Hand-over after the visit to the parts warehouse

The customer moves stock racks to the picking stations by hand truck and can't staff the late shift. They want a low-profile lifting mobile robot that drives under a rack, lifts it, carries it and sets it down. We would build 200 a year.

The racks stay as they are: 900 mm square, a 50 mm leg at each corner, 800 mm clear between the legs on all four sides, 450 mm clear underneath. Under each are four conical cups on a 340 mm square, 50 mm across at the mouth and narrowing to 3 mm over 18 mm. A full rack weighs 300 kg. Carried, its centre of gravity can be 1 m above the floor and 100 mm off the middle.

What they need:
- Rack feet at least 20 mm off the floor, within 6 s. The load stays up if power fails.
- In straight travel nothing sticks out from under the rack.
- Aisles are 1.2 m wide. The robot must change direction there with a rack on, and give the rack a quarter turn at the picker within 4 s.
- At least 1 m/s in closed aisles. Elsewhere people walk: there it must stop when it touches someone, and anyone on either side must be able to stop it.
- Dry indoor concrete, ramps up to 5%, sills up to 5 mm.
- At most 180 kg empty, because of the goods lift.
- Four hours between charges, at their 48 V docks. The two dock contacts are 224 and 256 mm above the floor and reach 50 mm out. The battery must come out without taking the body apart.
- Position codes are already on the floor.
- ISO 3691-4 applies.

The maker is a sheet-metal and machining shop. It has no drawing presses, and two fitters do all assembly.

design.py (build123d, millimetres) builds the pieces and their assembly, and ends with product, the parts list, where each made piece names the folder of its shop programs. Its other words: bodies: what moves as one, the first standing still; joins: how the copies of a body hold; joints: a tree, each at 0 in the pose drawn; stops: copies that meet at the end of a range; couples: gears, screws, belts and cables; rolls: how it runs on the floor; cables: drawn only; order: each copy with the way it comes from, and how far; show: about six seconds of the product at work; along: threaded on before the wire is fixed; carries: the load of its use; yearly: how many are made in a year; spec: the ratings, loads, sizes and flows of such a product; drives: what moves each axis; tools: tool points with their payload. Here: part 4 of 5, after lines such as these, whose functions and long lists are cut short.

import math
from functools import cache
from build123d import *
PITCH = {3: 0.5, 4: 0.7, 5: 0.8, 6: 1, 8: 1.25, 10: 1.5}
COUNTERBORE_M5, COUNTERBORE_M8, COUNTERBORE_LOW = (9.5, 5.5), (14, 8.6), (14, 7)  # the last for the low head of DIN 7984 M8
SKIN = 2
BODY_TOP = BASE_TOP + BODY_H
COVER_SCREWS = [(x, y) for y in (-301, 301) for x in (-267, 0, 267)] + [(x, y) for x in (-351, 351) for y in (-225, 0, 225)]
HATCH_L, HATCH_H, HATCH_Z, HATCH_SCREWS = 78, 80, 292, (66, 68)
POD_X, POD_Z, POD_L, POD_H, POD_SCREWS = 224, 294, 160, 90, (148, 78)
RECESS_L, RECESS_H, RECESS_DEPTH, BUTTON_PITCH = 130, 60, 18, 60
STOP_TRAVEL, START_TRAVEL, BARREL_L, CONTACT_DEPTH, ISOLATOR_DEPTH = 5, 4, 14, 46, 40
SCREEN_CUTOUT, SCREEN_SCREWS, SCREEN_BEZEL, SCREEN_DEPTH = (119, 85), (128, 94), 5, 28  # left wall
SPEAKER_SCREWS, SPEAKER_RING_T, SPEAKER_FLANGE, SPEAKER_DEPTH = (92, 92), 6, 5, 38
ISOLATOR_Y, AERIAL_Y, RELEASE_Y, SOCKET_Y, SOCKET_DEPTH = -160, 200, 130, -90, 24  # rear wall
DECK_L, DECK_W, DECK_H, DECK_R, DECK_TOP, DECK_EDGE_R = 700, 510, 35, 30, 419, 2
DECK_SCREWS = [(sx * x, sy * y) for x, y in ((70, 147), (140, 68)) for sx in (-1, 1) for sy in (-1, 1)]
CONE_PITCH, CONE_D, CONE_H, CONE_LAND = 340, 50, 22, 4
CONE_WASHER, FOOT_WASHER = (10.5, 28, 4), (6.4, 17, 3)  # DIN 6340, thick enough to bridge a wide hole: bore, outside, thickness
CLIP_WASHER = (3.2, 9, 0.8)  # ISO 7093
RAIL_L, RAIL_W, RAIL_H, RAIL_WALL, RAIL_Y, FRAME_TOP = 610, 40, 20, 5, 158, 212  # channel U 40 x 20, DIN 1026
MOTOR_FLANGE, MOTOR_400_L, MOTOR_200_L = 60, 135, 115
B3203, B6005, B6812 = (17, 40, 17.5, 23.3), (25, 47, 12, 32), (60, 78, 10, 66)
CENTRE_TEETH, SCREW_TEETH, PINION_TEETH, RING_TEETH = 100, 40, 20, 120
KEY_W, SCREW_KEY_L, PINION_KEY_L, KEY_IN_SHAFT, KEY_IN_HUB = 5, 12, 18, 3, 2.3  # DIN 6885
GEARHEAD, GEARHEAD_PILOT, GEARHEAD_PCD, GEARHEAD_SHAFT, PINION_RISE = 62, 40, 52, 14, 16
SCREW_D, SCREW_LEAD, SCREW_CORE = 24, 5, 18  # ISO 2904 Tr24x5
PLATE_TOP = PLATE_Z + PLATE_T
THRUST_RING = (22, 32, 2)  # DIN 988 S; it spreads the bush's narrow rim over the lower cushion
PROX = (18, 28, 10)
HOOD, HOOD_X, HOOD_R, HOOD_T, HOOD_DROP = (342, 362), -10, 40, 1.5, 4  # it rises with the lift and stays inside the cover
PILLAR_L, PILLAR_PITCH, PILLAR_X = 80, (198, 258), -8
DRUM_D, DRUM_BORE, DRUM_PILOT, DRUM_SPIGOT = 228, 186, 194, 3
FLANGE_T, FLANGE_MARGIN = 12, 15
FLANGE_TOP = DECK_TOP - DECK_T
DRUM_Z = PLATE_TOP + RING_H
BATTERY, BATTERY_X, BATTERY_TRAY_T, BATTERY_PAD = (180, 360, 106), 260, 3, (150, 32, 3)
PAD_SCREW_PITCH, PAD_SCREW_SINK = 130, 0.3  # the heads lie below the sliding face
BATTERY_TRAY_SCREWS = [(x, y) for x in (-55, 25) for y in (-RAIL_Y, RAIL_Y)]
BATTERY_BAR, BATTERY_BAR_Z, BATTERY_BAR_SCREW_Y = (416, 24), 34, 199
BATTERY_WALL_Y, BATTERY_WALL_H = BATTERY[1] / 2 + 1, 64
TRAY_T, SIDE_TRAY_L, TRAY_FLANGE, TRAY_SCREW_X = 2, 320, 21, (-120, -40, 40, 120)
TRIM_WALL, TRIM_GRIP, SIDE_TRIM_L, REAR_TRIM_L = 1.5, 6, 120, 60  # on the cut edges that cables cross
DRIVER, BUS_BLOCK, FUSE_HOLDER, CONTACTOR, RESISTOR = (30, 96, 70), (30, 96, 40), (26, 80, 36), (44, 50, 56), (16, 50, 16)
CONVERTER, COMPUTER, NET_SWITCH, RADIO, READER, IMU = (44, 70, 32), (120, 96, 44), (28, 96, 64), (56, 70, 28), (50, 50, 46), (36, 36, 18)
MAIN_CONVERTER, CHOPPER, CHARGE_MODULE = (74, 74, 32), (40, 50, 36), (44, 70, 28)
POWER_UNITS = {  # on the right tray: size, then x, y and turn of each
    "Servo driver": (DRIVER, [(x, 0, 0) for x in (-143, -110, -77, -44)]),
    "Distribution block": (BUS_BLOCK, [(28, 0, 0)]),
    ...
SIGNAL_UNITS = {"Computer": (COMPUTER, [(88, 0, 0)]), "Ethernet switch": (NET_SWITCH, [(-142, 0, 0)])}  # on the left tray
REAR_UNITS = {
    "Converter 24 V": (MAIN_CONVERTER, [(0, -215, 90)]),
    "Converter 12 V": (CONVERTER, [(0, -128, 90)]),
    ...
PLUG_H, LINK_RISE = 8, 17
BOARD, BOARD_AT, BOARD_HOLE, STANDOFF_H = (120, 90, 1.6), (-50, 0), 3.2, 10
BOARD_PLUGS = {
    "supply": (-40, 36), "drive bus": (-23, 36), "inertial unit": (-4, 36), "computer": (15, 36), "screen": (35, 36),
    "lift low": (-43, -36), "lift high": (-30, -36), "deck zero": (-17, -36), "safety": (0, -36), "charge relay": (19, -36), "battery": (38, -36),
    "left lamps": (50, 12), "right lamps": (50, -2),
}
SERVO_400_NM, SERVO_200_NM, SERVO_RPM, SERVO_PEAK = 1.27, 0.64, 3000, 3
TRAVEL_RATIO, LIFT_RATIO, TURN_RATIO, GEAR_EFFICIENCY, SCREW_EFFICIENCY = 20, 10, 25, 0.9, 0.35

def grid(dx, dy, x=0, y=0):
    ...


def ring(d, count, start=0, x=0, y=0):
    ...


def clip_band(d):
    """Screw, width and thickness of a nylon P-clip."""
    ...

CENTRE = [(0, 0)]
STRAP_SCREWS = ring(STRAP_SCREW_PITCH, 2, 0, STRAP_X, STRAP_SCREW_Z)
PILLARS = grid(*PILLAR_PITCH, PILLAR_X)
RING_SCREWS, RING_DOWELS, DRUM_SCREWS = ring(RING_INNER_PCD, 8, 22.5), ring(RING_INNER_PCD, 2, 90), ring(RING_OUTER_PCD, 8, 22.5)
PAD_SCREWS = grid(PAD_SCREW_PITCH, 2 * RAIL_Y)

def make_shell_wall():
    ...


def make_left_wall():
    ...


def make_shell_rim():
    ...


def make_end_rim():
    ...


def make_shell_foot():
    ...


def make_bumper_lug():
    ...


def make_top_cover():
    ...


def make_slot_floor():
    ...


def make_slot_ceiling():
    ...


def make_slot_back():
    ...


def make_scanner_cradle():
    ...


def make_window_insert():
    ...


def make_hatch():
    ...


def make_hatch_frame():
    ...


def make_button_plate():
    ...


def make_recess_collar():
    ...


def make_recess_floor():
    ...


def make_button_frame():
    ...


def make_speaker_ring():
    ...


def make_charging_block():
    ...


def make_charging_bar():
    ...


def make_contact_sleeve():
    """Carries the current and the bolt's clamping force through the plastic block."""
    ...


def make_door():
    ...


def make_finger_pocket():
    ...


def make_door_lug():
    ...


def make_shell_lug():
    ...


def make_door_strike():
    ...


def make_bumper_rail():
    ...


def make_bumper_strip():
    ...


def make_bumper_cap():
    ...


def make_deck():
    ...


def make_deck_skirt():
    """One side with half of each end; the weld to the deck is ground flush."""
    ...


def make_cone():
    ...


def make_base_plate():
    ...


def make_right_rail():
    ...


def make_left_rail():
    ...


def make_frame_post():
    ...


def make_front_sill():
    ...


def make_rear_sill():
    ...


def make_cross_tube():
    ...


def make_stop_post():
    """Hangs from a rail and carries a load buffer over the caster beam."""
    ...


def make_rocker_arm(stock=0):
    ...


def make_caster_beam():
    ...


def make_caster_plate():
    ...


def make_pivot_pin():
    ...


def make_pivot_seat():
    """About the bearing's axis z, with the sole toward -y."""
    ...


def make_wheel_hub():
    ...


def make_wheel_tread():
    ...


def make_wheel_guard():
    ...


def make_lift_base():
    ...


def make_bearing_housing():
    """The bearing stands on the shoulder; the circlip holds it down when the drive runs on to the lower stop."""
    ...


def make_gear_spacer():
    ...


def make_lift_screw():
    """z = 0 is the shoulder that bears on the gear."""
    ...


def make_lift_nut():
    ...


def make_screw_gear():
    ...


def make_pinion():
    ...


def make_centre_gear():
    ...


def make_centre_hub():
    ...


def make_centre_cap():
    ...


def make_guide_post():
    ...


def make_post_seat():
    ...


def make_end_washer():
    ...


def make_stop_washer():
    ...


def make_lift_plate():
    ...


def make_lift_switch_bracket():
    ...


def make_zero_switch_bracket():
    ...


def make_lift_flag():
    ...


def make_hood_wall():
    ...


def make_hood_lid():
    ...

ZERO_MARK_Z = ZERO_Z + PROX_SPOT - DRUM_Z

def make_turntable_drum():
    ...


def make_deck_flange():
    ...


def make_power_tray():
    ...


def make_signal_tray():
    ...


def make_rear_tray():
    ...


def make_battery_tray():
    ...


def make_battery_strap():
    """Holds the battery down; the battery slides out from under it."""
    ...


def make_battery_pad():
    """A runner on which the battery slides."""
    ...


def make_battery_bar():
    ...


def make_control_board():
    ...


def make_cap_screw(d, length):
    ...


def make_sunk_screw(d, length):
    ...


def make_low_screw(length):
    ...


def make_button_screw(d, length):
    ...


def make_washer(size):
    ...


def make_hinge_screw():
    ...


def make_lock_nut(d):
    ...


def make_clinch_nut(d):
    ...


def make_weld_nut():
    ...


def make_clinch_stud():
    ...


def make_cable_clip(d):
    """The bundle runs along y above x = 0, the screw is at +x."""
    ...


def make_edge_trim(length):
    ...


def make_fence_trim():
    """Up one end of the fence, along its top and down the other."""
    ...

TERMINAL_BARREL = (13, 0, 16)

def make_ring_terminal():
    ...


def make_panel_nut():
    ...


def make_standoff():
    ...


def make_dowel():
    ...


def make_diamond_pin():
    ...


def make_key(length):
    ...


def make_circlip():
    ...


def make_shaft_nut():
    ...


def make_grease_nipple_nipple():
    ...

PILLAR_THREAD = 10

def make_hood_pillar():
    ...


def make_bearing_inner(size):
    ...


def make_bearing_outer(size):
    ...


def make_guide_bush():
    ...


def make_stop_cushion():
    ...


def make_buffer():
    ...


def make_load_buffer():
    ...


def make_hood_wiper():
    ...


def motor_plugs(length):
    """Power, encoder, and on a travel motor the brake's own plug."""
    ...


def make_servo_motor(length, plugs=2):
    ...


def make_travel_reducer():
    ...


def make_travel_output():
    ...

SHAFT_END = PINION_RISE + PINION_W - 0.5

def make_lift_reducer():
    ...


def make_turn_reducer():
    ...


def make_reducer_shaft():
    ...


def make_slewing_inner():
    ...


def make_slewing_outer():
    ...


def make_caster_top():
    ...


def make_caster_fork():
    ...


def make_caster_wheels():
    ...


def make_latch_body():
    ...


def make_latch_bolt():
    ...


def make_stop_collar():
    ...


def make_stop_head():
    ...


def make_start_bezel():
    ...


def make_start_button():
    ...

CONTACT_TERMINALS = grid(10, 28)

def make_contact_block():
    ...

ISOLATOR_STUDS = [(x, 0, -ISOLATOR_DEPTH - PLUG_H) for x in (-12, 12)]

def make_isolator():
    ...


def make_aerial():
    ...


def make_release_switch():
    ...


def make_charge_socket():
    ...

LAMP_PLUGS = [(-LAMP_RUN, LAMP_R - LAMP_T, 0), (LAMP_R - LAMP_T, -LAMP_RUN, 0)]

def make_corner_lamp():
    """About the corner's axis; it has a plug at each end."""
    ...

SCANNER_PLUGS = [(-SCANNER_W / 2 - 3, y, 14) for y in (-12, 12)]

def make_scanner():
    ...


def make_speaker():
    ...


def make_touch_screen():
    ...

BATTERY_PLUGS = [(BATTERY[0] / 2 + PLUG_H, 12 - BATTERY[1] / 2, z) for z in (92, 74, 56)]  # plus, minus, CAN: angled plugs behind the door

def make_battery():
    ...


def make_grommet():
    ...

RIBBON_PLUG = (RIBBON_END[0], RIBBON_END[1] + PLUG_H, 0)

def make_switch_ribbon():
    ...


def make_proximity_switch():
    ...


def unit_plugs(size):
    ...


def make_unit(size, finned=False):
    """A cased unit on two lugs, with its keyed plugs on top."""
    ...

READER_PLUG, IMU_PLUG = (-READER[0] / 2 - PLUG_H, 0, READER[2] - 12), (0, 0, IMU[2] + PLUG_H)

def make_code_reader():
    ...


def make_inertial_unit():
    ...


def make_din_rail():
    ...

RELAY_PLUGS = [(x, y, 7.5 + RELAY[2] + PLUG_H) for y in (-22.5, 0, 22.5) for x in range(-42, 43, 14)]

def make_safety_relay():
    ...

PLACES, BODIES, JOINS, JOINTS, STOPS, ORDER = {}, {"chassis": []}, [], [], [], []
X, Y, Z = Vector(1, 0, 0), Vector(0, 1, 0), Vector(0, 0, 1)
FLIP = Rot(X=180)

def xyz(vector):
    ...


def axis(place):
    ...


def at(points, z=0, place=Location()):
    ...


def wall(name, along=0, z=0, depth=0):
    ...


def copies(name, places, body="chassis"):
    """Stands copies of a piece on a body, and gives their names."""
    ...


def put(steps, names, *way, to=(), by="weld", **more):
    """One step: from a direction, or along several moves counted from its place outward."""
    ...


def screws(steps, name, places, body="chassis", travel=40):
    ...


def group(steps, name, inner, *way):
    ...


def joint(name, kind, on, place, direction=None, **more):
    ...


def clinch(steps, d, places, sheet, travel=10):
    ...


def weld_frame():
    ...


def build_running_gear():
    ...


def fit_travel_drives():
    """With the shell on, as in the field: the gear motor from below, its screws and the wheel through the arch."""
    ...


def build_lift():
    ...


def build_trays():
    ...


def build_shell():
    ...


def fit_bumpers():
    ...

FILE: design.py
def fit_battery():
    steps, tray = [], Pos(BATTERY_X, 0, FRAME_TOP)
    bar = tray * Pos(BATTERY[0] / 2, 0, BATTERY_BAR_Z) * Plane.YZ.location
    floor = put(steps, copies("Battery tray", tray))
    clinch(steps, 5, at(ring(2 * BATTERY_BAR_SCREW_Y, 2), BATTERY_TRAY_T, bar * FLIP), floor)
    put(steps, copies("Battery bar", bar), X * 30)
    screws(steps, "Battery bar screw", at(ring(2 * BATTERY_BAR_SCREW_Y, 2), BATTERY_TRAY_T, bar))
    group(ORDER, "battery tray", steps, Z * 20, X * -18, Z * 160)
    screws(ORDER, "Battery tray screw", at(BATTERY_TRAY_SCREWS, BATTERY_TRAY_T, tray))
    put(ORDER, copies("Battery pad", at(ring(2 * RAIL_Y, 2, 90), BATTERY_TRAY_T, tray)), Z * 160)
    screws(ORDER, "Pad screw", at(PAD_SCREWS, BATTERY_TRAY_T + BATTERY_PAD[2] - PAD_SCREW_SINK, tray))
    put(ORDER, copies("Battery", tray * Pos(0, 0, BATTERY_TRAY_T + BATTERY_PAD[2])), Z * 22, X * -25, Z * 160)  # later it slides through the door
    put(ORDER, copies("Battery strap", tray), Z * 160)
    for hand in (-1, 1):
        screws(ORDER, "Strap screw", [tray * Pos(x, hand * (BATTERY_WALL_Y + BATTERY_TRAY_T + TRAY_T), z) * Rot(X=-90 * hand) for x, z in STRAP_SCREWS])


def fit_buttons():
    for name in ("right", "left"):
        steps, face = [], wall(name, POD_X, POD_Z)
        out = axis(face)
        plate = put(steps, copies("Button plate", wall(name, POD_X, POD_Z, SKIN)))
        collar = put(steps, copies("Recess collar", wall(name, POD_X, POD_Z, RECESS_DEPTH)), out * -30, to=plate)
        put(steps, copies("Recess floor", wall(name, POD_X, POD_Z, RECESS_DEPTH + SKIN)), out * -30, to=collar)
        for use, fixed, moving, x, travel in (("stop", "Stop collar", "Stop head", -BUTTON_PITCH / 2, STOP_TRAVEL), ("start", "Start bezel", "Start button", BUTTON_PITCH / 2, START_TRAVEL)):
            place = wall(name, POD_X + x, POD_Z, RECESS_DEPTH)
            pair = put(steps, copies(fixed, place) + copies(moving, place, f"{name} {use}"), out * 60)
            put(steps, copies("Panel nut", place * FLIP * Pos(0, 0, SKIN)), out * -60)
            put(steps, copies(use.capitalize() + " contacts", place), out * -60)
            joint(f"{name} {use}", "slide", "chassis", place, -out, range=[0, travel], holds_by=pair)  # its own spring returns it; the stop latches until twisted
        group(ORDER, name + " buttons", steps, out * 100)
        screws(ORDER, "Skin screw", at(grid(*POD_SCREWS), 0, face))


def close_body():
    put(ORDER, copies("Hatch", wall("right", 0, HATCH_Z, SKIN)), Y * -40)
    screws(ORDER, "Skin screw", at(grid(*HATCH_SCREWS), 0, wall("right", 0, HATCH_Z)))
    drum, hood, deck, body = [], [], [], "deck turn"
    put(drum, copies("Turntable drum", Pos(0, 0, DRUM_Z), body))
    screws(drum, "Zero mark", [Pos(0, DRUM_D / 2, DRUM_Z + ZERO_MARK_Z) * Rot(X=-90)], body)
    group(ORDER, "drum", drum, Z * 80)
    put(hood, copies("Hood wall", Pos(0, 0, PLATE_TOP - HOOD_DROP), "lift"))
    put(hood, copies("Hood lid", Pos(0, 0, PLATE_TOP + PILLAR_L), "lift"), Z * 30, to=hood[0]["put"])
    group(ORDER, "hood", hood, Z * 120)
    screws(ORDER, "Hood screw", at(PILLARS, PLATE_TOP + PILLAR_L + HOOD_T), "lift")
    put(ORDER, copies("Deck flange", Pos(0, 0, FLANGE_TOP - FLANGE_T), body), Z * 40)
    screws(ORDER, "Drum bolt", at(DRUM_SCREWS, FLANGE_TOP - COUNTERBORE_LOW[1]), body, 100)
    cover = put(ORDER, copies("Top cover", Pos(0, 0, BODY_TOP - SKIN)), Z * 60)
    put(ORDER, copies("Hood wiper", Pos(0, 0, BODY_TOP)), Z * 60, to=cover, by="glue")
    screws(ORDER, "Skin screw", at(COVER_SCREWS, BODY_TOP))
    welded = put(deck, copies("Deck", Pos(0, 0, DECK_TOP), body))
    for turn in (0, 180):
        welded = welded + put(deck, copies("Deck skirt", Pos(0, 0, DECK_TOP - DECK_H) * Rot(Z=turn), body), Z * -40, to=welded)
    put(deck, copies("Cone", at(grid(CONE_PITCH, CONE_PITCH), DECK_TOP), body), Z * 30)
    screws(deck, "Cone washer", at(grid(CONE_PITCH, CONE_PITCH), 0, Pos(0, 0, FLANGE_TOP) * FLIP), body)
    screws(deck, "Cone screw", at(grid(CONE_PITCH, CONE_PITCH), CONE_WASHER[2], Pos(0, 0, FLANGE_TOP) * FLIP), body)
    group(ORDER, "deck", deck, Z * 60)
    screws(ORDER, "Deck screw", at(DECK_SCREWS, DECK_TOP - COUNTERBORE_LOW[1]), body)


for stage in (weld_frame, build_running_gear, build_lift, build_trays, build_shell, fit_travel_drives, fit_bumpers, fit_battery, fit_buttons, close_body):
    stage()


# Harness


def plug(copy, point, way=Z):
    """Body, place and outward direction of a cable's end, from a point of a piece."""
    name, k = copy.rsplit("-", 1)
    place = PLACES[name][int(k) - 1]
    spot = (place * Pos(point)).position
    return [next(body for body, names in BODIES.items() if copy in names), xyz(spot), xyz((place * Pos(Vector(point) + way)).position - spot)]


def port(copy, k):
    size, _ = (POWER_UNITS | SIGNAL_UNITS | REAR_UNITS)[copy.rsplit("-", 1)[0]]
    return plug(copy, unit_plugs(size)[k])


def board_port(name):
    return plug("Control board-1", (*BOARD_PLUGS[name], BOARD[2]))


def relay_port(k, pole=(0, 0)):
    return plug("Safety relay-1", Vector(RELAY_PLUGS[k]) + Vector(pole))


def battery_port(k):
    return plug("Battery-1", BATTERY_PLUGS[k], -Y)


def motor_port(copy, k):
    return plug(copy, motor_plugs(MOTOR_200_L if copy.startswith("Turn") else MOTOR_400_L)[k], Y)

def scanner_port(n, k):
    return plug(f"Scanner-{n}", SCANNER_PLUGS[k], -X)


def button_port(copy, k=2):
    return plug(copy, (*CONTACT_TERMINALS[k], 2 - CONTACT_DEPTH), -Z)


def lamp_port(n, k):
    return plug(f"Corner lamp-{n}", LAMP_PLUGS[k], (-X, -Y)[k])


def switch_port(n):
    return plug(f"Proximity switch-{n}", (PROX[0] / 2, 0, PROX[2] / 2), X)


def clipped(d, k, across=0, up=0):
    """A place in the loop of the k-th cable clip of size d, at both its mouths."""
    _, width, t = clip_band(d)
    return [xyz((PLACES[f"Cable clip {d}"][k - 1] * Pos(across, y, t + d / 2 + up)).position) for y in (-width / 2, width / 2)]


def cable(kind, start, end, *via):
    """A point on the way is (x, y, z) on the chassis, (body, x, y, z), or a clip, which it enters at the nearer mouth."""
    way = [start]
    for step in via:
        points = sorted(step, key=lambda p: math.dist(p, way[-1][1])) if isinstance(step, list) else [step]
        way += [[p[0] if len(p) == 4 else "chassis", list(p[-3:])] for p in points]
    return {"d": kind[0], "finish": kind[1], "through": [*way, [end[0], end[1], xyz(-Vector(end[2]))]]}


def links(kind, a, b):
    """From each servo driver to the next, on plugs a and b in turn."""
    ends = [(port(f"Servo driver-{n}", k), port(f"Servo driver-{n + 1}", k)) for n, k in enumerate((a, b, a), 1)]
    return [cable(kind, start, end, tuple(xyz((Vector(start[1]) + Vector(end[1])) / 2 + Z * LINK_RISE))) for start, end in ends]


def twin(*route):
    """Two single cores side by side."""
    one = cable(*route)
    return [one | {"through": [[body, xyz(Vector(spot) + Vector(0.4, 0.4, 0.7) * hand), *way] for body, spot, *way in one["through"]]} for hand in (-1, 1)]


PLUS, MINUS, SUPPLY = (6, "red plastic"), (6, "black plastic"), (6, "#7a1f1f plastic")  # 10 mm2, 10 mm2, 2 x 2.5 mm2
MOTOR, ENCODER, BUS, ETHERNET = (7, "orange plastic"), (5, "green plastic"), (4, "#6a3d9a plastic"), (5, "blue plastic")
LOW_VOLT, SIGNAL, LEAD, CORE = (4, "#5a3a22 plastic"), (4, "grey plastic"), (3, "black plastic"), (1.5, "black plastic")

CABLES = [
    # Motors and encoders
    cable(MOTOR, port("Servo driver-4", 4), motor_port("Travel motor-1", 0),
          (-50, -207, 304), (-38, -207, 335), (-10, -217, 351), (20, -242, 337), (55, -280, 283), (85, -294, 264), clipped(18, 3, 3.2, 4.4), (150, -290, 262),
          (177, -273, 247), (182, -250, 218), ("right rocker", 162, -223, 173)),
    cable(ENCODER, port("Servo driver-4", 3), motor_port("Travel motor-1", 1),
          (-50, -225, 302), (-39, -217, 325), (-5, -231, 348), (23, -256, 331), (48, -284, 286), (73, -298, 266), clipped(18, 3, 6, -1.5), (139, -302, 259),
          (170, -297, 239), (192, -279, 207), ("right rocker", 203, -232, 169)),
    cable(MOTOR, port("Servo driver-2", 4), motor_port("Travel motor-2", 0),
          (-118, -207, 304), (-127, -204, 330), (-148, -197, 343), (-174, -191, 336), (-187, -187, 308), (-180, -185, 264), clipped(18, 4, -4.4, 3.2),
          (-169, -195, 129), (-149, -188, 109), (-112, -165, 114), (-95, -109, 172), (-90, -99, 183), (-83, -92, 190), (-67, -82, 203), clipped(12, 1, -2.5),
          (3, -55, 204), (30, -28, 199), clipped(12, 2, 2.5), (69, 40, 204), (91, 93, 188), (143, 195, 169), ("left rocker", 156, 214, 131)),
    cable(ENCODER, port("Servo driver-2", 3), motor_port("Travel motor-2", 1),
          (-118, -225, 302), (-130, -215, 331), (-161, -206, 333), (-172, -200, 320), (-171, -182, 230), clipped(18, 4, -5, -3.5), (-162, -185, 161),
          (-125, -174, 153), (-79, -98, 193), clipped(12, 1, 3.5), (-17, -68, 199), (2, -46, 201), (41, -18, 206), clipped(12, 2, -3.5), (83, 49, 203), (97, 74, 194),
          (126, 128, 175), (139, 148, 170), ("left rocker", 186, 200, 158)),
    cable(MOTOR, port("Servo driver-3", 4), motor_port("Lift motor-1", 0),
          (-84, -206, 302), (-77, -190, 338), (-50, -191, 352), (29, -208, 327), (51, -261, 272), (75, -290, 255), clipped(18, 3, -4.4, 3.2), (162, -283, 250),
          (178, -256, 228), (164, -234, 202), (132, -222, 188), (28, -200, 171), (8, -141, 149), (64, -114, 141)),
    cable(ENCODER, port("Servo driver-3", 3), motor_port("Lift motor-1", 1),
          (-70, -222, 321), (-27, -213, 337), (16, -223, 328), (38, -246, 309), (48, -274, 283), (69, -298, 257), clipped(18, 3, -5, -3.5), (152, -298, 247),
          (171, -291, 218), (154, -287, 192), (106, -286, 178), (12, -214, 157), (64, -167, 141)),
    cable(MOTOR, port("Servo driver-1", 4), motor_port("Turn motor-1", 0),
          (-150, -203, 335), (-171, -208, 354), (-196, -217, 345), (-205, -219, 310), (-192, -209, 281), (-184, -204, 266), (-178, -201, 247),
          clipped(18, 4, 3.2, 4.4), (-183, -191, 167), (-176, -175, 151), (-163, -148, 150), ("lift", -141, -97, 139), ("lift", -140, -55, 159)),
    cable(ENCODER, port("Servo driver-1", 3), motor_port("Turn motor-1", 1),
          (-156, -227, 306), (-178, -226, 314), (-195, -222, 300), (-195, -210, 261), (-188, -191, 231), clipped(18, 4, 6, -1.5), (-185, -178, 151), (-179, -161, 139),
          ("lift", -144, -68, 109), ("lift", -141, -56, 109)),
    # 48 V
    cable(PLUS, battery_port(0), port("Main fuse-1", 0),
          (351, -189, 310), (331, -207, 310), (200, -238, 311), (150, -294, 309), clipped(12, 3, 3), (58, -299, 312), (12, -284, 301)),
    cable(PLUS, port("Main fuse-1", 1), plug("Isolator-1", ISOLATOR_STUDS[0], -Z),
          (-14, -279, 294), clipped(18, 2, -1.7, 5.3), clipped(18, 1, -1.7, 5.3), (-196, -277, 297), (-271, -185, 297)),
    cable(PLUS, plug("Isolator-1", ISOLATOR_STUDS[1], -Z), port("Distribution block-1", 5),
          (-270, -193, 306), (-193, -294, 316), clipped(18, 1, 4.5, -3.3), clipped(18, 2, 4.5, -3.3), (-2, -302, 318), (16, -264, 322), (19, -225, 303)),
    cable(MINUS, battery_port(1), port("Distribution block-1", 6),
          (351, -189, 293), (331, -208, 294), (203, -240, 301), (149, -292, 298), clipped(12, 3, -3), (61, -294, 296)),
    cable(PLUS, port("Distribution block-1", 11), port("Contactor-1", 5), (47, -203, 293), (64, -203, 302), (80, -204, 296)),
    cable(PLUS, port("Contactor-1", 3), port("Distribution block-1", 9), (69, -238, 313), (45, -238, 310)),
    cable(LOW_VOLT, port("Contactor-1", 2), port("Precharge resistor-1", 1), (65, -210, 289), (66, -247, 310), (76, -268, 302)),
    cable(LOW_VOLT, port("Precharge resistor-1", 2), port("Contactor-1", 0), (74, -269, 294), (69, -254, 299)),
    cable(SUPPLY, port("Distribution block-1", 0), port("Servo driver-4", 0), (21, -277, 295), (-14, -264, 331), (-48, -281, 306)),
    cable(SUPPLY, port("Distribution block-1", 1), port("Servo driver-3", 0), (-35, -280, 327)),
    cable(SUPPLY, port("Distribution block-1", 2), port("Servo driver-2", 0), (-20, -259, 327), (-71, -268, 338), (-103, -271, 323), (-116, -282, 303)),
    cable(SUPPLY, port("Distribution block-1", 3), port("Servo driver-1", 0), (-56, -252, 331)),
    cable(SUPPLY, port("Distribution block-1", 4), port("Converter 24 V-1", 0),
          (18, -224, 274), (3, -239, 293), (-18, -293, 300), clipped(18, 2, -5.6, 0), clipped(18, 1, -5.6, 0), (-214, -257, 282), (-223, -237, 266)),
    cable(SUPPLY, port("Distribution block-1", 7), port("Brake chopper-1", 0), (48, -265, 283), (121, -227, 276)),
    # Charging
    cable(PLUS, plug("Ring terminal-2", TERMINAL_BARREL), port("Contactor-2", 5), (-307, -7, 290), (-293, -2, 299), (-276, 21, 294)),
    cable(PLUS, port("Contactor-2", 1), port("Charge module-1", 1), (-257, -26, 313), (-253, -54, 288)),
    cable(MINUS, plug("Ring terminal-1", TERMINAL_BARREL), port("Charge module-1", 5), (-283, -17, 267)),
    cable(SUPPLY, plug("Charge socket-1", (0, 0, -SOCKET_DEPTH), -Z), port("Charge module-1", 2)),
    cable(PLUS, port("Charge module-1", 0), port("Main fuse-1", 2),
          (-227, -52, 268), (-205, -154, 254), clipped(12, 6, -3), (-208, -209, 259), (-203, -261, 297), (-182, -289, 307), clipped(18, 1, 4.5, 3.3),
          clipped(18, 2, 4.5, 3.3), (-26, -289, 307), (-5, -245, 302)),
    cable(MINUS, port("Charge module-1", 3), port("Distribution block-1", 10),
          (-225, -32, 269), (-202, -154, 248), clipped(12, 6, 3), (-204, -197, 245), (-209, -273, 263), (-172, -303, 294), clipped(18, 1, -1.7, -5.3),
          clipped(18, 2, -1.7, -5.3), (2, -296, 308), (27, -248, 313)),
    cable(SIGNAL, board_port("charge relay"), port("Contactor-2", 3),
          (-87, 218, 281), (-184, 229, 305), (-204, 203, 284), clipped(8, 5, 2), (-200, 147, 284), (-201, 123, 297), (-204, 102, 306), (-226, 49, 304)),
    # 24, 12 and 5 V
    cable(LOW_VOLT, port("Converter 24 V-1", 7), port("Converter 12 V-1", 1), (-277, -163, 285)),
    cable(LOW_VOLT, port("Converter 24 V-1", 6), port("Converter 5 V-1", 1), (-265, -140, 283)),
    cable(LOW_VOLT, port("Converter 24 V-1", 2), relay_port(16), (-271, -123, 287), (-257, -29, 319), (-273, 85, 328)),
    cable(LOW_VOLT, port("Converter 24 V-1", 4), board_port("supply"),
          (-226, -127, 301), (-204, -7, 303), (-207, 80, 304), clipped(15, 1, 5.5), (-189, 219, 297), (-171, 227, 294), (-131, 231, 288), (-114, 237, 281)),
    cable(LOW_VOLT, port("Converter 24 V-1", 5), port("Ethernet switch-1", 0),
          (-245, -66, 326), (-228, -3, 342), (-204, 59, 338), (-207, 111, 318), clipped(15, 1, -3.9, 3.9), (-197, 214, 328)),
    cable(LOW_VOLT, port("Converter 12 V-1", 0), port("Computer-1", 0),
          (-242, -36, 305), (-202, 117, 315), (-201, 135, 314), (-203, 146, 312), clipped(15, 1, 3.9, -3.9), (-198, 187, 304), (-183, 210, 298), (-100, 210, 307)),
    cable(LOW_VOLT, port("Converter 5 V-1", 0), port("Wireless client-1", 1), (-255, 20, 304), (-257, 167, 303)),
    cable(LOW_VOLT, port("Converter 24 V-1", 1), port("Servo driver-1", 6), (-166, -245, 307), (-149, -255, 313)),
    *links(LOW_VOLT, 5, 6),
    # Lamps
    cable(LEAD, board_port("left lamps"), lamp_port(2, 0), (-65, 256, 294), (-221, 265, 283)),
    cable(LEAD, lamp_port(2, 1), lamp_port(1, 0), (-203, 313, 180), clipped(5, 4), (-1, 317, 190), clipped(5, 5), (209, 291, 181)),
    cable(LEAD, board_port("right lamps"), lamp_port(3, 1),
          (-129, 232, 294), (-195, 231, 285), (-208, 212, 287), clipped(8, 5, -2), (-244, 98, 325), (-268, 13, 329), (-296, -100, 284), (-335, -190, 197)),
    cable(LEAD, lamp_port(3, 0), lamp_port(4, 1), (-202, -313, 180), clipped(5, 3), (-1, -317, 190), clipped(5, 2), (208, -291, 181)),
    # CAN
    cable(BUS, board_port("drive bus"), port("Servo driver-1", 2),
          (-114, 264, 278), (-134, 252, 289), (-157, 238, 297), (-202, 199, 305), clipped(15, 1, 1.5), (-204, 37, 314), clipped(12, 4, 3.5, -2), (-199, -208, 311),
          (-190, -226, 314)),
    *links(BUS, 1, 2),
    cable(BUS, board_port("battery"), battery_port(2),
          (44, 188, 256), (143, 155, 233), clipped(8, 4, -2), clipped(8, 3, -2), clipped(8, 2, -2), clipped(8, 1, -2), (166, -208, 245), (279, -231, 267),
          (338, -205, 272)),
    cable(BUS, board_port("inertial unit"), plug("Inertial unit-1", IMU_PLUG),
          (-69, 260, 252), (-123, 196, 241), (-155, 191, 230), (-170, 190, 207), (-152, 136, 85), (-124, 121, 73)),
    # Ethernet, radio, sound and screen
    cable(ETHERNET, port("Ethernet switch-1", 5), port("Computer-1", 3)),
    cable(ETHERNET, port("Ethernet switch-1", 1), scanner_port(1, 1),
          (41, 226, 313), (195, 219, 235), (273, 182, 187), (287, 68, 146), (290, 57, 140), (307, 37, 121), (302, 19, 92), (307, 14, 83)),
    cable(ETHERNET, port("Ethernet switch-1", 3), scanner_port(2, 0), (-208, 222, 307), (-199, 203, 245), (-193, 199, 217), (-192, 192, 194)),
    cable(ETHERNET, port("Ethernet switch-1", 2), plug("Code reader-1", READER_PLUG, -X),
          (-173, 245, 320), (-205, 228, 303), (-196, 205, 275), (-186, 181, 253), (-171, 132, 217), (-143, 107, 197), (-80, 89, 190), clipped(5, 1), (-60, 9, 199)),
    cable(ETHERNET, port("Ethernet switch-1", 4), port("Wireless client-1", 0), (-150, 267, 301)),
    cable(LEAD, port("Wireless client-1", 2), plug("Aerial-1", (0, 0, -BARREL_L), -Z), (-325, 210, 270)),
    cable(SIGNAL, port("Computer-1", 1), plug("Speaker-1", (0, 0, SPEAKER_DEPTH)),
          (0, 250, 313), (-190, 266, 319), (-199, 259, 320), clipped(15, 1, 0, -5), (-201, 93, 308), (-200, 65, 298), (-205, -12, 298), clipped(12, 4, 3.5, 2),
          (-203, -199, 297)),
    cable(SIGNAL, board_port("computer"), port("Computer-1", 2), (25, 270, 278)),
    cable(SIGNAL, board_port("screen"), plug("Touch screen-1", (0, 0, -SCREEN_DEPTH), -Z), (-68, 290, 271), (-130, 280, 289), (-205, 276, 292)),
    # Position switches
    cable(SIGNAL, switch_port(1), board_port("lift low"), (-150, 77, 276), clipped(8, 6, 2), (-141, 178, 260)),
    cable(SIGNAL, switch_port(2), board_port("lift high"), (-157, 97, 317), clipped(8, 6, -2), (-157, 200, 310), (-110, 211, 287)),
    cable(LEAD, switch_port(3), board_port("deck zero"),
          ("lift", 18, 133, 345), ("lift", 22, 143, 345), ("lift", 18, 159, 341), ("lift", 5, 166, 328), ("lift", 0, 166, 312), ("lift", 0, 166, 298),
          ("lift", 0, 166, 284), ("lift", 6, 167, 252), ("lift", 0, 186, 239), (-41, 215, 261), (-64, 212, 243)),
    # Stop circuit
    cable(SIGNAL, button_port("Stop contacts-1"), relay_port(6),
          (159, -223, 295), (28, -241, 350), (-66, -254, 350), (-152, -261, 329), (-211, -237, 324), clipped(12, 4, 0, -4), (-207, -72, 319), (-202, -6, 325)),
    cable(SIGNAL, button_port("Start contacts-1"), relay_port(5),
          (224, -220, 300), (103, -207, 349), (-29, -205, 349), (-147, -232, 350), (-190, -234, 351), (-208, -219, 337), (-201, -198, 319), clipped(12, 4, -3.5, -2),
          (-211, -7, 355)),
    cable(SIGNAL, button_port("Stop contacts-2"), relay_port(20),
          (49, 187, 288), (-60, 194, 288), (-170, 216, 302), (-192, 212, 313), (-198, 200, 314), clipped(15, 1, -3.9, -3.9), (-210, 131, 319)),
    cable(SIGNAL, button_port("Start contacts-2"), relay_port(19),
          (151, 221, 286), (6, 191, 274), (-96, 163, 272), (-176, 205, 270), (-203, 208, 298), (-208, 201, 306), clipped(15, 1, -5.5), (-214, 137, 320),
          (-222, 122, 311)),
    *twin(CORE, plug("Switch ribbon-1", RIBBON_PLUG, Y), relay_port(12),
          (398, 300, 43), (392, 307, 46), (385, 300, 45), (385, 287, 42), (385, 274, 40), (378, 266, 40), (366, 266, 41), (320, 269, 47), (256, 234, 80),
          (188, 191, 231), (18, 189, 286), (-136, 244, 301), (-195, 235, 303), clipped(15, 1, -2), (-207, 107, 324)),
    *twin(CORE, plug("Switch ribbon-2", RIBBON_PLUG, Y), relay_port(1),
          (-398, -300, 43), (-392, -307, 46), (-385, -300, 45), (-385, -287, 42), (-385, -274, 40), (-378, -266, 40), (-366, -266, 41), (-357, -261, 46),
          (-299, -144, 113), (-316, -67, 217), (-313, 2, 312)),
    cable(SIGNAL, scanner_port(1, 0), relay_port(13),
          (309, -12, 82), (302, 2, 134), (246, 41, 151), (287, 121, 157), (280, 165, 171), (240, 188, 191), (150, 188, 221), (29, 182, 247), (-117, 185, 263),
          (-176, 198, 261), (-206, 191, 299), clipped(15, 1, 0, 5.5), (-205, 138, 311), (-204, 128, 317), (-211, 108, 320)),
    cable(SIGNAL, scanner_port(2, 1), relay_port(8), (-300, -11, 91), (-316, 13, 229), (-307, 33, 329), (-304, 44, 334), (-281, 93, 309)),
    cable(SIGNAL, relay_port(4), port("Contactor-1", 1),
          (-217, 9, 341), (-207, -84, 336), clipped(12, 4, -3.5, 2), (-201, -194, 322), (-176, -201, 349), (-134, -200, 355), (-94, -207, 354), (-16, -220, 347)),
    cable(SIGNAL, relay_port(18), board_port("safety"), (-235, 123, 311), clipped(15, 1, 3.9, 3.9), (-201, 189, 295), (-69, 193, 268)),
    cable(SIGNAL, relay_port(3), port("Precharge resistor-1", 0),
          (-225, -107, 337), clipped(12, 4, 0, 4), (-216, -236, 332), (-131, -274, 318), (-103, -282, 318), (-56, -291, 319), (30, -302, 304)),
    # Mirror contact, safe torque off, and the speed of each wheel
    cable(SIGNAL, relay_port(2), port("Contactor-1", 4),
          (-218, -42, 312), (-201, -93, 303), (-207, -144, 285), clipped(12, 5, -2, 3.4), (-197, -192, 273), (-132, -185, 248), (-85, -173, 237), (58, -211, 303)),
    cable(SIGNAL, relay_port(9), port("Servo driver-1", 9), (-250, 15, 328), clipped(12, 5, 2, 3.4), (-212, -224, 282), (-171, -231, 328)),
    *links(SIGNAL, 8, 9),
    cable(SIGNAL, relay_port(10), port("Servo driver-2", 7),
          (-241, 67, 329), (-221, 7, 311), (-202, -57, 287), (-203, -87, 285), clipped(12, 5, -2, -3.4), (-197, -208, 294), (-122, -233, 319)),
    cable(SIGNAL, relay_port(11), port("Servo driver-4", 7),
          (-224, 0, 346), (-212, -72, 307), (-204, -116, 290), clipped(12, 5, -4, 0), (-214, -230, 302), (-134, -236, 354), (-52, -243, 323)),
    # Wheel brakes, and the four cores of the release key
    cable(LOW_VOLT, relay_port(0), motor_port("Travel motor-1", 2),
          (-287, 57, 323), (-239, -34, 299), (-211, -112, 281), (-204, -142, 275), clipped(12, 5, 4, 0), (-206, -199, 274), (-201, -233, 296), (-136, -267, 330),
          (-89, -274, 340), (-21, -277, 341), (20, -281, 323), (65, -303, 267), clipped(18, 3, 1, -6.5), (137, -306, 254), (166, -298, 236), (182, -277, 207),
          ("right rocker", 182, -232, 168)),
    cable(LOW_VOLT, relay_port(7), motor_port("Travel motor-2", 2),
          (-295, 74, 333), (-248, -50, 294), (-217, -86, 281), (-203, -124, 277), clipped(12, 5, 2, -3.4), (-201, -207, 281), (-203, -220, 272), (-199, -220, 250),
          (-182, -189, 226), clipped(18, 4, 1, -6.5), (-164, -190, 147), (-126, -176, 144), (-108, -90, 175), clipped(12, 1, 1.5, 3.7), (23, -33, 181), (55, 5, 199),
          clipped(12, 2, -1.5, 3.7), (85, 59, 195), (123, 128, 169), (131, 142, 166), ("left rocker", 169, 198, 153)),
    cable(CORE, button_port("Release contacts-1", 0), relay_port(14, (-2, 2)), (-323, 135, 285), (-303, 125, 308)),
    cable(CORE, button_port("Release contacts-1", 1), relay_port(14, (2, 2)), (-302, 126, 316)),
    cable(CORE, button_port("Release contacts-1", 2), relay_port(14, (-2, -2)), (-323, 125, 285), (-304, 120, 307)),
    cable(CORE, button_port("Release contacts-1", 3), relay_port(14, (2, -2)), (-302, 119, 316)),
]


if __name__ == "__main__":
    assembly = Compound(children=[
        *[place * make_base_plate() for place in PLACES["Base plate"]],  # Base plate
        *[place * make_front_sill() for place in PLACES["Front sill"]],  # Front sill
        *[place * make_rear_sill() for place in PLACES["Rear sill"]],  # Rear sill
        *[place * make_frame_post() for place in PLACES["Frame post"]],  # Frame post
        *[place * make_right_rail() for place in PLACES["Right rail"]],  # Right rail
        *[place * make_left_rail() for place in PLACES["Left rail"]],  # Left rail
        *[place * make_cross_tube() for place in PLACES["Cross tube"]],  # Cross tube
        *[place * make_bumper_lug() for place in PLACES["Bumper lug"]],  # Bumper lug
        *[place * make_rocker_arm() for place in PLACES["Rocker arm"]],  # Rocker arm
        *[place * make_caster_beam() for place in PLACES["Caster beam"]],  # Caster beam
        *[place * make_caster_plate() for place in PLACES["Caster plate"]],  # Caster plate
        *[place * make_pivot_pin() for place in PLACES["Pivot pin"]],  # Pivot pin
        *[place * make_pivot_seat() for place in PLACES["Pivot seat"]],  # Pivot seat
        *[place * make_wheel_hub() for place in PLACES["Wheel hub"]],  # Wheel hub
        *[place * make_wheel_tread() for place in PLACES["Wheel tread"]],  # Wheel tread
        *[place * make_wheel_guard() for place in PLACES["Wheel guard"]],  # Wheel guard
        *[place * make_lift_base() for place in PLACES["Lift base"]],  # Lift base
        *[place * make_bearing_housing() for place in PLACES["Bearing housing"]],  # Bearing housing
        *[place * make_lift_screw() for place in PLACES["Lift screw"]],  # Lift screw
        *[place * make_lift_nut() for place in PLACES["Lift nut"]],  # Lift nut
        *[place * make_screw_gear() for place in PLACES["Screw gear"]],  # Screw gear
        *[place * make_pinion() for place in PLACES["Pinion"]],  # Pinion
        *[place * make_centre_gear() for place in PLACES["Centre gear"]],  # Centre gear
        *[place * make_centre_hub() for place in PLACES["Centre hub"]],  # Centre hub
        *[place * make_centre_cap() for place in PLACES["Centre cap"]],  # Centre cap
        *[place * make_guide_post() for place in PLACES["Guide post"]],  # Guide post
        *[place * make_post_seat() for place in PLACES["Post seat"]],  # Post seat
        *[place * make_end_washer() for place in PLACES["End washer"]],  # End washer
        *[place * make_lift_plate() for place in PLACES["Lift plate"]],  # Lift plate
        *[place * make_lift_switch_bracket() for place in PLACES["Lift switch bracket"]],  # Lift switch bracket
        *[place * make_zero_switch_bracket() for place in PLACES["Zero switch bracket"]],  # Zero switch bracket
        *[place * make_lift_flag() for place in PLACES["Lift flag"]],  # Lift flag
        *[place * make_turntable_drum() for place in PLACES["Turntable drum"]],  # Turntable drum
        *[place * make_deck_flange() for place in PLACES["Deck flange"]],  # Deck flange
        *[place * make_deck() for place in PLACES["Deck"]],  # Deck
        *[place * make_cone() for place in PLACES["Cone"]],  # Cone
        *[place * make_power_tray() for place in PLACES["Power tray"]],  # Power tray
        *[place * make_signal_tray() for place in PLACES["Signal tray"]],  # Signal tray
        *[place * make_rear_tray() for place in PLACES["Rear tray"]],  # Rear tray
        *[place * make_battery_tray() for place in PLACES["Battery tray"]],  # Battery tray
        *[place * make_battery_bar() for place in PLACES["Battery bar"]],  # Battery bar
        *[place * make_battery_pad() for place in PLACES["Battery pad"]],  # Battery pad
        *[place * make_control_board() for place in PLACES["Control board"]],  # Control board
        *[place * make_shell_wall() for place in PLACES["Shell wall"]],  # Shell wall
        *[place * make_left_wall() for place in PLACES["Left wall"]],  # Left wall
        *[place * make_shell_rim() for place in PLACES["Shell rim"]],  # Shell rim
        *[place * make_slot_floor() for place in PLACES["Slot floor"]],  # Slot floor
        *[place * make_slot_ceiling() for place in PLACES["Slot ceiling"]],  # Slot ceiling
        *[place * make_slot_back() for place in PLACES["Slot back"]],  # Slot back
        *[place * make_hatch_frame() for place in PLACES["Hatch frame"]],  # Hatch frame
        *[place * make_button_frame() for place in PLACES["Button frame"]],  # Button frame
        *[place * make_speaker_ring() for place in PLACES["Speaker ring"]],  # Speaker ring
        *[place * make_door_strike() for place in PLACES["Door strike"]],  # Door strike
        *[place * make_shell_lug() for place in PLACES["Shell lug"]],  # Shell lug
        *[place * make_door() for place in PLACES["Door"]],  # Door
        *[place * make_door_lug() for place in PLACES["Door lug"]],  # Door lug
        *[place * make_finger_pocket() for place in PLACES["Finger pocket"]],  # Finger pocket
        *[place * make_hatch() for place in PLACES["Hatch"]],  # Hatch
        *[place * make_top_cover() for place in PLACES["Top cover"]],  # Top cover
        *[place * make_button_plate() for place in PLACES["Button plate"]],  # Button plate
        *[place * make_recess_collar() for place in PLACES["Recess collar"]],  # Recess collar
        *[place * make_recess_floor() for place in PLACES["Recess floor"]],  # Recess floor
        *[place * make_scanner_cradle() for place in PLACES["Scanner cradle"]],  # Scanner cradle
        *[place * make_window_insert() for place in PLACES["Window insert"]],  # Window insert
        *[place * make_charging_block() for place in PLACES["Charging block"]],  # Charging block
        *[place * make_charging_bar() for place in PLACES["Charging bar"]],  # Charging bar
        *[place * make_bumper_rail() for place in PLACES["Bumper rail"]],  # Bumper rail
        *[place * make_bumper_strip() for place in PLACES["Bumper strip"]],  # Bumper strip
        *[place * make_bumper_cap() for place in PLACES["Bumper cap"]],  # Bumper cap
        *[place * make_battery_strap() for place in PLACES["Battery strap"]],  # Battery strap
        *[place * make_contact_sleeve() for place in PLACES["Contact sleeve"]],  # Contact sleeve
        *[place * make_stop_post() for place in PLACES["Stop post"]],  # Stop post
        *[place * make_gear_spacer() for place in PLACES["Gear spacer"]],  # Gear spacer
        *[place * make_hood_wall() for place in PLACES["Hood wall"]],  # Hood wall
        *[place * make_hood_lid() for place in PLACES["Hood lid"]],  # Hood lid
        *[place * make_deck_skirt() for place in PLACES["Deck skirt"]],  # Deck skirt
        *[place * make_end_rim() for place in PLACES["End rim"]],  # End rim
        *[place * make_shell_foot() for place in PLACES["Shell foot"]],  # Shell foot
        *[place * make_stop_washer() for place in PLACES["Stop washer"]],  # Stop washer
        *[place * make_button_screw(5, 12) for place in PLACES["Bumper screw"]],  # Bumper screw
        *[place * make_button_screw(5, 10) for place in PLACES["Hood screw"]],  # Hood screw
        *[place * make_button_screw(6, 20) for place in PLACES["Foot screw"]],  # Foot screw
        *[place * make_washer(FOOT_WASHER) for place in PLACES["Foot washer"]],  # Foot washer
        *[place * make_washer(CONE_WASHER) for place in PLACES["Cone washer"]],  # Cone washer
        *[place * make_washer(CLIP_WASHER) for place in PLACES["Clip washer"]],  # Clip washer
        *[place * make_lock_nut(3) for place in PLACES["Clip nut"]],  # Clip nut
        *[place * make_lock_nut(5) for place in PLACES["Terminal nut"]],  # Terminal nut
        *[place * make_lock_nut(4) for place in PLACES["Cradle nut"]],  # Cradle nut
        *[place * make_clinch_stud() for place in PLACES["Cradle stud"]],  # Cradle stud
        *[place * make_clinch_nut(3) for place in PLACES["Clinch nut M3"]],  # Clinch nut M3
        *[place * make_clinch_nut(4) for place in PLACES["Clinch nut M4"]],  # Clinch nut M4
        *[place * make_clinch_nut(5) for place in PLACES["Clinch nut M5"]],  # Clinch nut M5
        *[place * make_weld_nut() for place in PLACES["Weld nut"]],  # Weld nut
        *[place * make_cable_clip(5) for place in PLACES["Cable clip 5"]],  # Cable clip 5
        *[place * make_cable_clip(8) for place in PLACES["Cable clip 8"]],  # Cable clip 8
        *[place * make_cable_clip(12) for place in PLACES["Cable clip 12"]],  # Cable clip 12
        *[place * make_cable_clip(15) for place in PLACES["Cable clip 15"]],  # Cable clip 15
        *[place * make_cable_clip(18) for place in PLACES["Cable clip 18"]],  # Cable clip 18
        *[place * make_fence_trim() for place in PLACES["Fence trim"]],  # Fence trim
        *[place * make_edge_trim(SIDE_TRIM_L) for place in PLACES["Side tray trim"]],  # Side tray trim
        *[place * make_edge_trim(REAR_TRIM_L) for place in PLACES["Rear tray trim"]],  # Rear tray trim
        *[place * make_dowel() for place in PLACES["Dowel"]],  # Dowel
        *[place * make_diamond_pin() for place in PLACES["Diamond pin"]],  # Diamond pin
        *[place * make_hinge_screw() for place in PLACES["Hinge screw"]],  # Hinge screw
        *[place * make_key(SCREW_KEY_L) for place in PLACES["Screw key"]],  # Screw key
        *[place * make_key(PINION_KEY_L) for place in PLACES["Pinion key"]],  # Pinion key
        *[place * make_circlip() for place in PLACES["Circlip"]],  # Circlip
        *[place * make_shaft_nut() for place in PLACES["Shaft nut"]],  # Shaft nut
        *[place * make_grease_nipple_nipple() for place in PLACES["Grease nipple"]],  # Grease nipple
        *[place * make_hood_pillar() for place in PLACES["Hood pillar"]],  # Hood pillar
        *[place * make_standoff() for place in PLACES["Standoff"]],  # Standoff
        *[place * make_panel_nut() for place in PLACES["Panel nut"]],  # Panel nut
        *[place * make_ring_terminal() for place in PLACES["Ring terminal"]],  # Ring terminal
        *[place * make_buffer() for place in PLACES["Buffer"]],  # Buffer
        *[place * make_load_buffer() for place in PLACES["Load buffer"]],  # Load buffer
        *[place * make_hood_wiper() for place in PLACES["Hood wiper"]],  # Hood wiper
        *[place * make_bearing_inner(B6005) for place in PLACES["Pivot bearing inner ring"]],  # Pivot bearing inner ring
        *[place * make_bearing_outer(B6005) for place in PLACES["Pivot bearing outer ring"]],  # Pivot bearing outer ring
        *[place * make_bearing_inner(B3203) for place in PLACES["Screw bearing inner ring"]],  # Screw bearing inner ring
        *[place * make_bearing_outer(B3203) for place in PLACES["Screw bearing outer ring"]],  # Screw bearing outer ring
        *[place * make_bearing_inner(B6812) for place in PLACES["Centre bearing inner ring"]],  # Centre bearing inner ring
        *[place * make_bearing_outer(B6812) for place in PLACES["Centre bearing outer ring"]],  # Centre bearing outer ring
        *[place * make_guide_bush() for place in PLACES["Guide bush"]],  # Guide bush
        *[place * make_stop_cushion() for place in PLACES["Stop cushion"]],  # Stop cushion
        *[place * make_washer(THRUST_RING) for place in PLACES["Thrust ring"]],  # Thrust ring
        *[place * make_slewing_inner() for place in PLACES["Slewing inner ring"]],  # Slewing inner ring
        *[place * make_slewing_outer() for place in PLACES["Slewing gear ring"]],  # Slewing gear ring
        *[place * make_caster_top() for place in PLACES["Caster top"]],  # Caster top
        *[place * make_caster_fork() for place in PLACES["Caster fork"]],  # Caster fork
        *[place * make_caster_wheels() for place in PLACES["Caster wheels"]],  # Caster wheels
        *[place * make_travel_reducer() for place in PLACES["Travel reducer"]],  # Travel reducer
        *[place * make_travel_output() for place in PLACES["Travel output"]],  # Travel output
        *[place * make_servo_motor(MOTOR_400_L, 3) for place in PLACES["Travel motor"]],  # Travel motor
        *[place * make_lift_reducer() for place in PLACES["Lift reducer"]],  # Lift reducer
        *[place * make_reducer_shaft() for place in PLACES["Lift reducer shaft"]],  # Lift reducer shaft
        *[place * make_servo_motor(MOTOR_400_L) for place in PLACES["Lift motor"]],  # Lift motor
        *[place * make_turn_reducer() for place in PLACES["Turn reducer"]],  # Turn reducer
        *[place * make_reducer_shaft() for place in PLACES["Turn reducer shaft"]],  # Turn reducer shaft
        *[place * make_servo_motor(MOTOR_200_L) for place in PLACES["Turn motor"]],  # Turn motor
        *[place * make_latch_body() for place in PLACES["Latch body"]],  # Latch body
        *[place * make_latch_bolt() for place in PLACES["Latch bolt"]],  # Latch bolt
        *[place * make_stop_collar() for place in PLACES["Stop collar"]],  # Stop collar
        *[place * make_stop_head() for place in PLACES["Stop head"]],  # Stop head
        *[place * make_contact_block() for place in PLACES["Stop contacts"]],  # Stop contacts
        *[place * make_start_bezel() for place in PLACES["Start bezel"]],  # Start bezel
        *[place * make_start_button() for place in PLACES["Start button"]],  # Start button
        *[place * make_contact_block() for place in PLACES["Start contacts"]],  # Start contacts
        *[place * make_isolator() for place in PLACES["Isolator"]],  # Isolator
        *[place * make_aerial() for place in PLACES["Aerial"]],  # Aerial
        *[place * make_charge_socket() for place in PLACES["Charge socket"]],  # Charge socket
        *[place * make_release_switch() for place in PLACES["Release switch"]],  # Release switch
        *[place * make_contact_block() for place in PLACES["Release contacts"]],  # Release contacts
        *[place * make_corner_lamp() for place in PLACES["Corner lamp"]],  # Corner lamp
        *[place * make_scanner() for place in PLACES["Scanner"]],  # Scanner
        *[place * make_speaker() for place in PLACES["Speaker"]],  # Speaker
        *[place * make_touch_screen() for place in PLACES["Touch screen"]],  # Touch screen
        *[place * make_battery() for place in PLACES["Battery"]],  # Battery
        *[place * make_grommet() for place in PLACES["Grommet"]],  # Grommet
        *[place * make_switch_ribbon() for place in PLACES["Switch ribbon"]],  # Switch ribbon
        *[place * make_proximity_switch() for place in PLACES["Proximity switch"]],  # Proximity switch
        *[place * make_code_reader() for place in PLACES["Code reader"]],  # Code reader
        *[place * make_inertial_unit() for place in PLACES["Inertial unit"]],  # Inertial unit

        *[place * make_unit(DRIVER, True) for place in PLACES["Servo driver"]],  # Servo driver
        *[place * make_unit(BUS_BLOCK) for place in PLACES["Distribution block"]],  # Distribution block
        *[place * make_unit(FUSE_HOLDER) for place in PLACES["Main fuse"]],  # Main fuse
        *[place * make_unit(CONTACTOR) for place in PLACES["Contactor"]],  # Contactor
        *[place * make_unit(RESISTOR) for place in PLACES["Precharge resistor"]],  # Precharge resistor
        *[place * make_unit(CHOPPER, True) for place in PLACES["Brake chopper"]],  # Brake chopper
        *[place * make_unit(CHARGE_MODULE, True) for place in PLACES["Charge module"]],  # Charge module
        *[place * make_unit(COMPUTER, True) for place in PLACES["Computer"]],  # Computer
        *[place * make_unit(NET_SWITCH) for place in PLACES["Ethernet switch"]],  # Ethernet switch
        *[place * make_unit(MAIN_CONVERTER, True) for place in PLACES["Converter 24 V"]],  # Converter 24 V
        *[place * make_unit(CONVERTER, True) for place in PLACES["Converter 12 V"]],  # Converter 12 V
        *[place * make_unit(CONVERTER, True) for place in PLACES["Converter 5 V"]],  # Converter 5 V
        *[place * make_unit(RADIO) for place in PLACES["Wireless client"]],  # Wireless client
        *[place * make_din_rail() for place in PLACES["Relay rail"]],  # Relay rail
        *[place * make_safety_relay() for place in PLACES["Safety relay"]],  # Safety relay
        *[place * make_cap_screw(4, 8) for place in PLACES["Unit screw"]],  # Unit screw
        *[place * make_cap_screw(4, 12) for place in PLACES["Reader screw"]],  # Reader screw
        *[place * make_cap_screw(8, 14) for place in PLACES["Caster screw"]],  # Caster screw
        *[place * make_cap_screw(10, 30) for place in PLACES["Reducer screw"]],  # Reducer screw
        *[place * make_cap_screw(6, 20) for place in PLACES["Wheel screw"]],  # Wheel screw
        *[place * make_sunk_screw(8, 20) for place in PLACES["Seat screw"]],  # Seat screw
        *[place * make_cap_screw(5, 8) for place in PLACES["Guard screw"]],  # Guard screw
        *[place * make_cap_screw(5, 16) for place in PLACES["Gear motor screw"]],  # Gear motor screw
        *[place * make_cap_screw(5, 30) for place in PLACES["Centre screw"]],  # Centre screw
        *[place * make_cap_screw(5, 18) for place in PLACES["Housing screw"]],  # Housing screw
        *[place * make_cap_screw(5, 16) for place in PLACES["Post seat screw"]],  # Post seat screw
        *[place * make_cap_screw(3, 8) for place in PLACES["Switch screw"]],  # Switch screw
        *[place * make_cap_screw(5, 12) for place in PLACES["Bracket screw"]],  # Bracket screw
        *[place * make_cap_screw(5, 20) for place in PLACES["Nut screw"]],  # Nut screw
        *[place * make_cap_screw(5, 12) for place in PLACES["Bush screw"]],  # Bush screw
        *[place * make_cap_screw(8, 30) for place in PLACES["Slewing screw"]],  # Slewing screw
        *[place * make_cap_screw(6, 22) for place in PLACES["Lift bolt"]],  # Lift bolt
        *[place * make_cap_screw(4, 8) for place in PLACES["Clip screw M4"]],  # Clip screw M4
        *[place * make_cap_screw(5, 8) for place in PLACES["Clip screw M5"]],  # Clip screw M5
        *[place * make_cap_screw(3, 5) for place in PLACES["Strap screw"]],  # Strap screw
        *[place * make_cap_screw(3, 6) for place in PLACES["Board screw"]],  # Board screw
        *[place * make_cap_screw(5, 8) for place in PLACES["Tray screw"]],  # Tray screw
        *[place * make_cap_screw(3, 8) for place in PLACES["Latch screw"]],  # Latch screw
        *[place * make_cap_screw(3, 8) for place in PLACES["Scanner screw"]],  # Scanner screw
        *[place * make_cap_screw(4, 10) for place in PLACES["Speaker screw"]],  # Speaker screw
        *[place * make_cap_screw(3, 10) for place in PLACES["Screen screw"]],  # Screen screw
        *[place * make_cap_screw(5, 8) for place in PLACES["Battery bar screw"]],  # Battery bar screw
        *[place * make_cap_screw(8, 16) for place in PLACES["Zero mark"]],  # Zero mark
        *[place * make_low_screw(80) for place in PLACES["Drum bolt"]],  # Drum bolt
        *[place * make_cap_screw(10, 20) for place in PLACES["Cone screw"]],  # Cone screw
        *[place * make_low_screw(16) for place in PLACES["Deck screw"]],  # Deck screw
        *[place * make_low_screw(16) for place in PLACES["Post screw"]],  # Post screw
        *[place * make_sunk_screw(5, 16) for place in PLACES["End screw"]],  # End screw
        *[place * make_sunk_screw(8, 20) for place in PLACES["Stop screw"]],  # Stop screw
        *[place * make_sunk_screw(3, 10) for place in PLACES["Flag screw"]],  # Flag screw
        *[place * make_sunk_screw(5, 25) for place in PLACES["Charging bolt"]],  # Charging bolt
        *[place * make_sunk_screw(4, 16) for place in PLACES["Charging block screw"]],  # Charging block screw
        *[place * make_sunk_screw(3, 6) for place in PLACES["Skin screw"]],  # Skin screw
        *[place * make_sunk_screw(3, 10) for place in PLACES["Side screw"]],  # Side screw
        *[place * make_sunk_screw(3, 5) for place in PLACES["Pad screw"]],  # Pad screw
        *[place * make_sunk_screw(4, 8) for place in PLACES["Battery tray screw"]],  # Battery tray screw
    ])


def made(folder, material, finish, **more):
    return {"folder": folder, "material": material, "finish": finish, **more}


def bought(name, material, finish, grams, **more):
    return {"bought": name, "material": material, "finish": finish, "grams": grams, **more}


def thread(d, point, z0, z1, male=False, pitch=None):
    return {"male": male, "d": d, "pitch": pitch or PITCH[d], "from": xyz((*point, z0)), "to": xyz((*point, z1))}


def tapped(d, points, z0, z1):
    return [thread(d, point, z0, z1) for point in points]


def drive(name, by, rated, speed, limit=None):
    peak = limit or round(SERVO_PEAK * rated)
    return {"joint": name, "by": by, "rated": min(round(rated), peak), "peak": peak, "speed": speed, "brake": True}


S235, S355, DC01, AL, GEAR_STEEL = "mild steel S235", "structural steel S355", "steel DC01", "aluminium 6061-T6", "case-hardening steel 16MnCr5"
WHITE, BLACK, GREY, DECK_PAINT, ZINC = "#f1f3f4 paint", "black paint", "grey paint", "#303033 paint", "zinc steel"
TRAVEL_DRIVE = "servo gear motor 48 V 400 W with brake and multi-turn absolute encoder, right-angle planetary reducer 20:1"
LIFT_DRIVE = "servo gear motor 48 V 400 W with brake and multi-turn absolute encoder, right-angle planetary reducer 10:1"
TURN_DRIVE = "servo gear motor 48 V 200 W with brake and multi-turn absolute encoder, planetary reducer 25:1"
SLEWING_RING = "four-point ball slewing bearing 130 x 244 x 28, sealed, 120 hardened teeth of module 2"
CENTRE_BEARING = "sealed ball bearing 6812, 60 x 78 x 10"
SCREW_BEARING = "sealed double-row angular contact ball bearing 3203, 17 x 40 x 17.5, 8.8 kN static"
CASTER = "twin-wheel swivel castor 75 mm, polyurethane, 200 kg"
LATCH = "slam latch with sprung sliding bolt, 60 x 22"
STOP_BUTTON = "emergency stop button 22 mm, low 40 mm head, twist release, 2 NC"
START_BUTTON = "push button 22 mm, metal bezel, momentary, 2 NO"
RELEASE_SWITCH = "key switch 22 mm, 2 positions, maintained, 1 NO + 1 NC, 24 V 3 A"
EDGE_TRIM = "clip-on edge trim 5 x 7.5 with steel core, for 2 mm sheet"
BARREL_THREAD = [thread(22, (0, 0), 0, -BARREL_L, True, 1.5)]
GEARHEAD_THREADS = tapped(5, ring(GEARHEAD_PCD, 4, 45), 0, -12)
SHAFT_THREAD = tapped(5, CENTRE, SHAFT_END, SHAFT_END - 14)
PILLAR_THREADS = [thread(5, (0, 0), 0, -PILLAR_THREAD, True), thread(5, (0, 0), PILLAR_L, PILLAR_L - PILLAR_THREAD)]
LIFT_GEARING, TURN_GEARING = LIFT_RATIO * SCREW_TEETH / PINION_TEETH, TURN_RATIO * RING_TEETH / PINION_TEETH
LIFT_NEWTONS = SERVO_400_NM * LIFT_GEARING * GEAR_EFFICIENCY**2 * SCREW_EFFICIENCY * 2000 * math.pi / SCREW_LEAD

product = {
    "name": "Low-profile lifting mobile robot",
    "yearly": 200,
    "pieces": {
        "Base plate": made("base_plate", S235, BLACK),
        "Front sill": made("front_sill", S235, BLACK),
        "Rear sill": made("rear_sill", S235, BLACK),
        "Frame post": made("frame_post", S235, BLACK),
        "Right rail": made("right_rail", S355, BLACK),
        "Left rail": made("left_rail", S355, BLACK),
        "Cross tube": made("cross_tube", S235, BLACK),
        "Bumper lug": made("bumper_lug", S235, WHITE),
        "Rocker arm": made("rocker_arm", S355, GREY),
        "Caster beam": made("caster_beam", S355, GREY),
        "Caster plate": made("caster_plate", S355, GREY),
        "Pivot pin": made("pivot_pin", "alloy steel 42CrMo4", "blackened steel"),
        "Pivot seat": made("pivot_seat", AL, "aluminium"),
        "Wheel hub": made("wheel_hub", AL, BLACK),
        "Wheel tread": made("wheel_tread", "TPU", "black rubber"),
        "Wheel guard": made("wheel_guard", DC01, BLACK),
        "Lift base": made("lift_base", AL, "aluminium"),
        "Bearing housing": made("bearing_housing", "free-cutting steel 11SMnPb30", "blackened steel"),
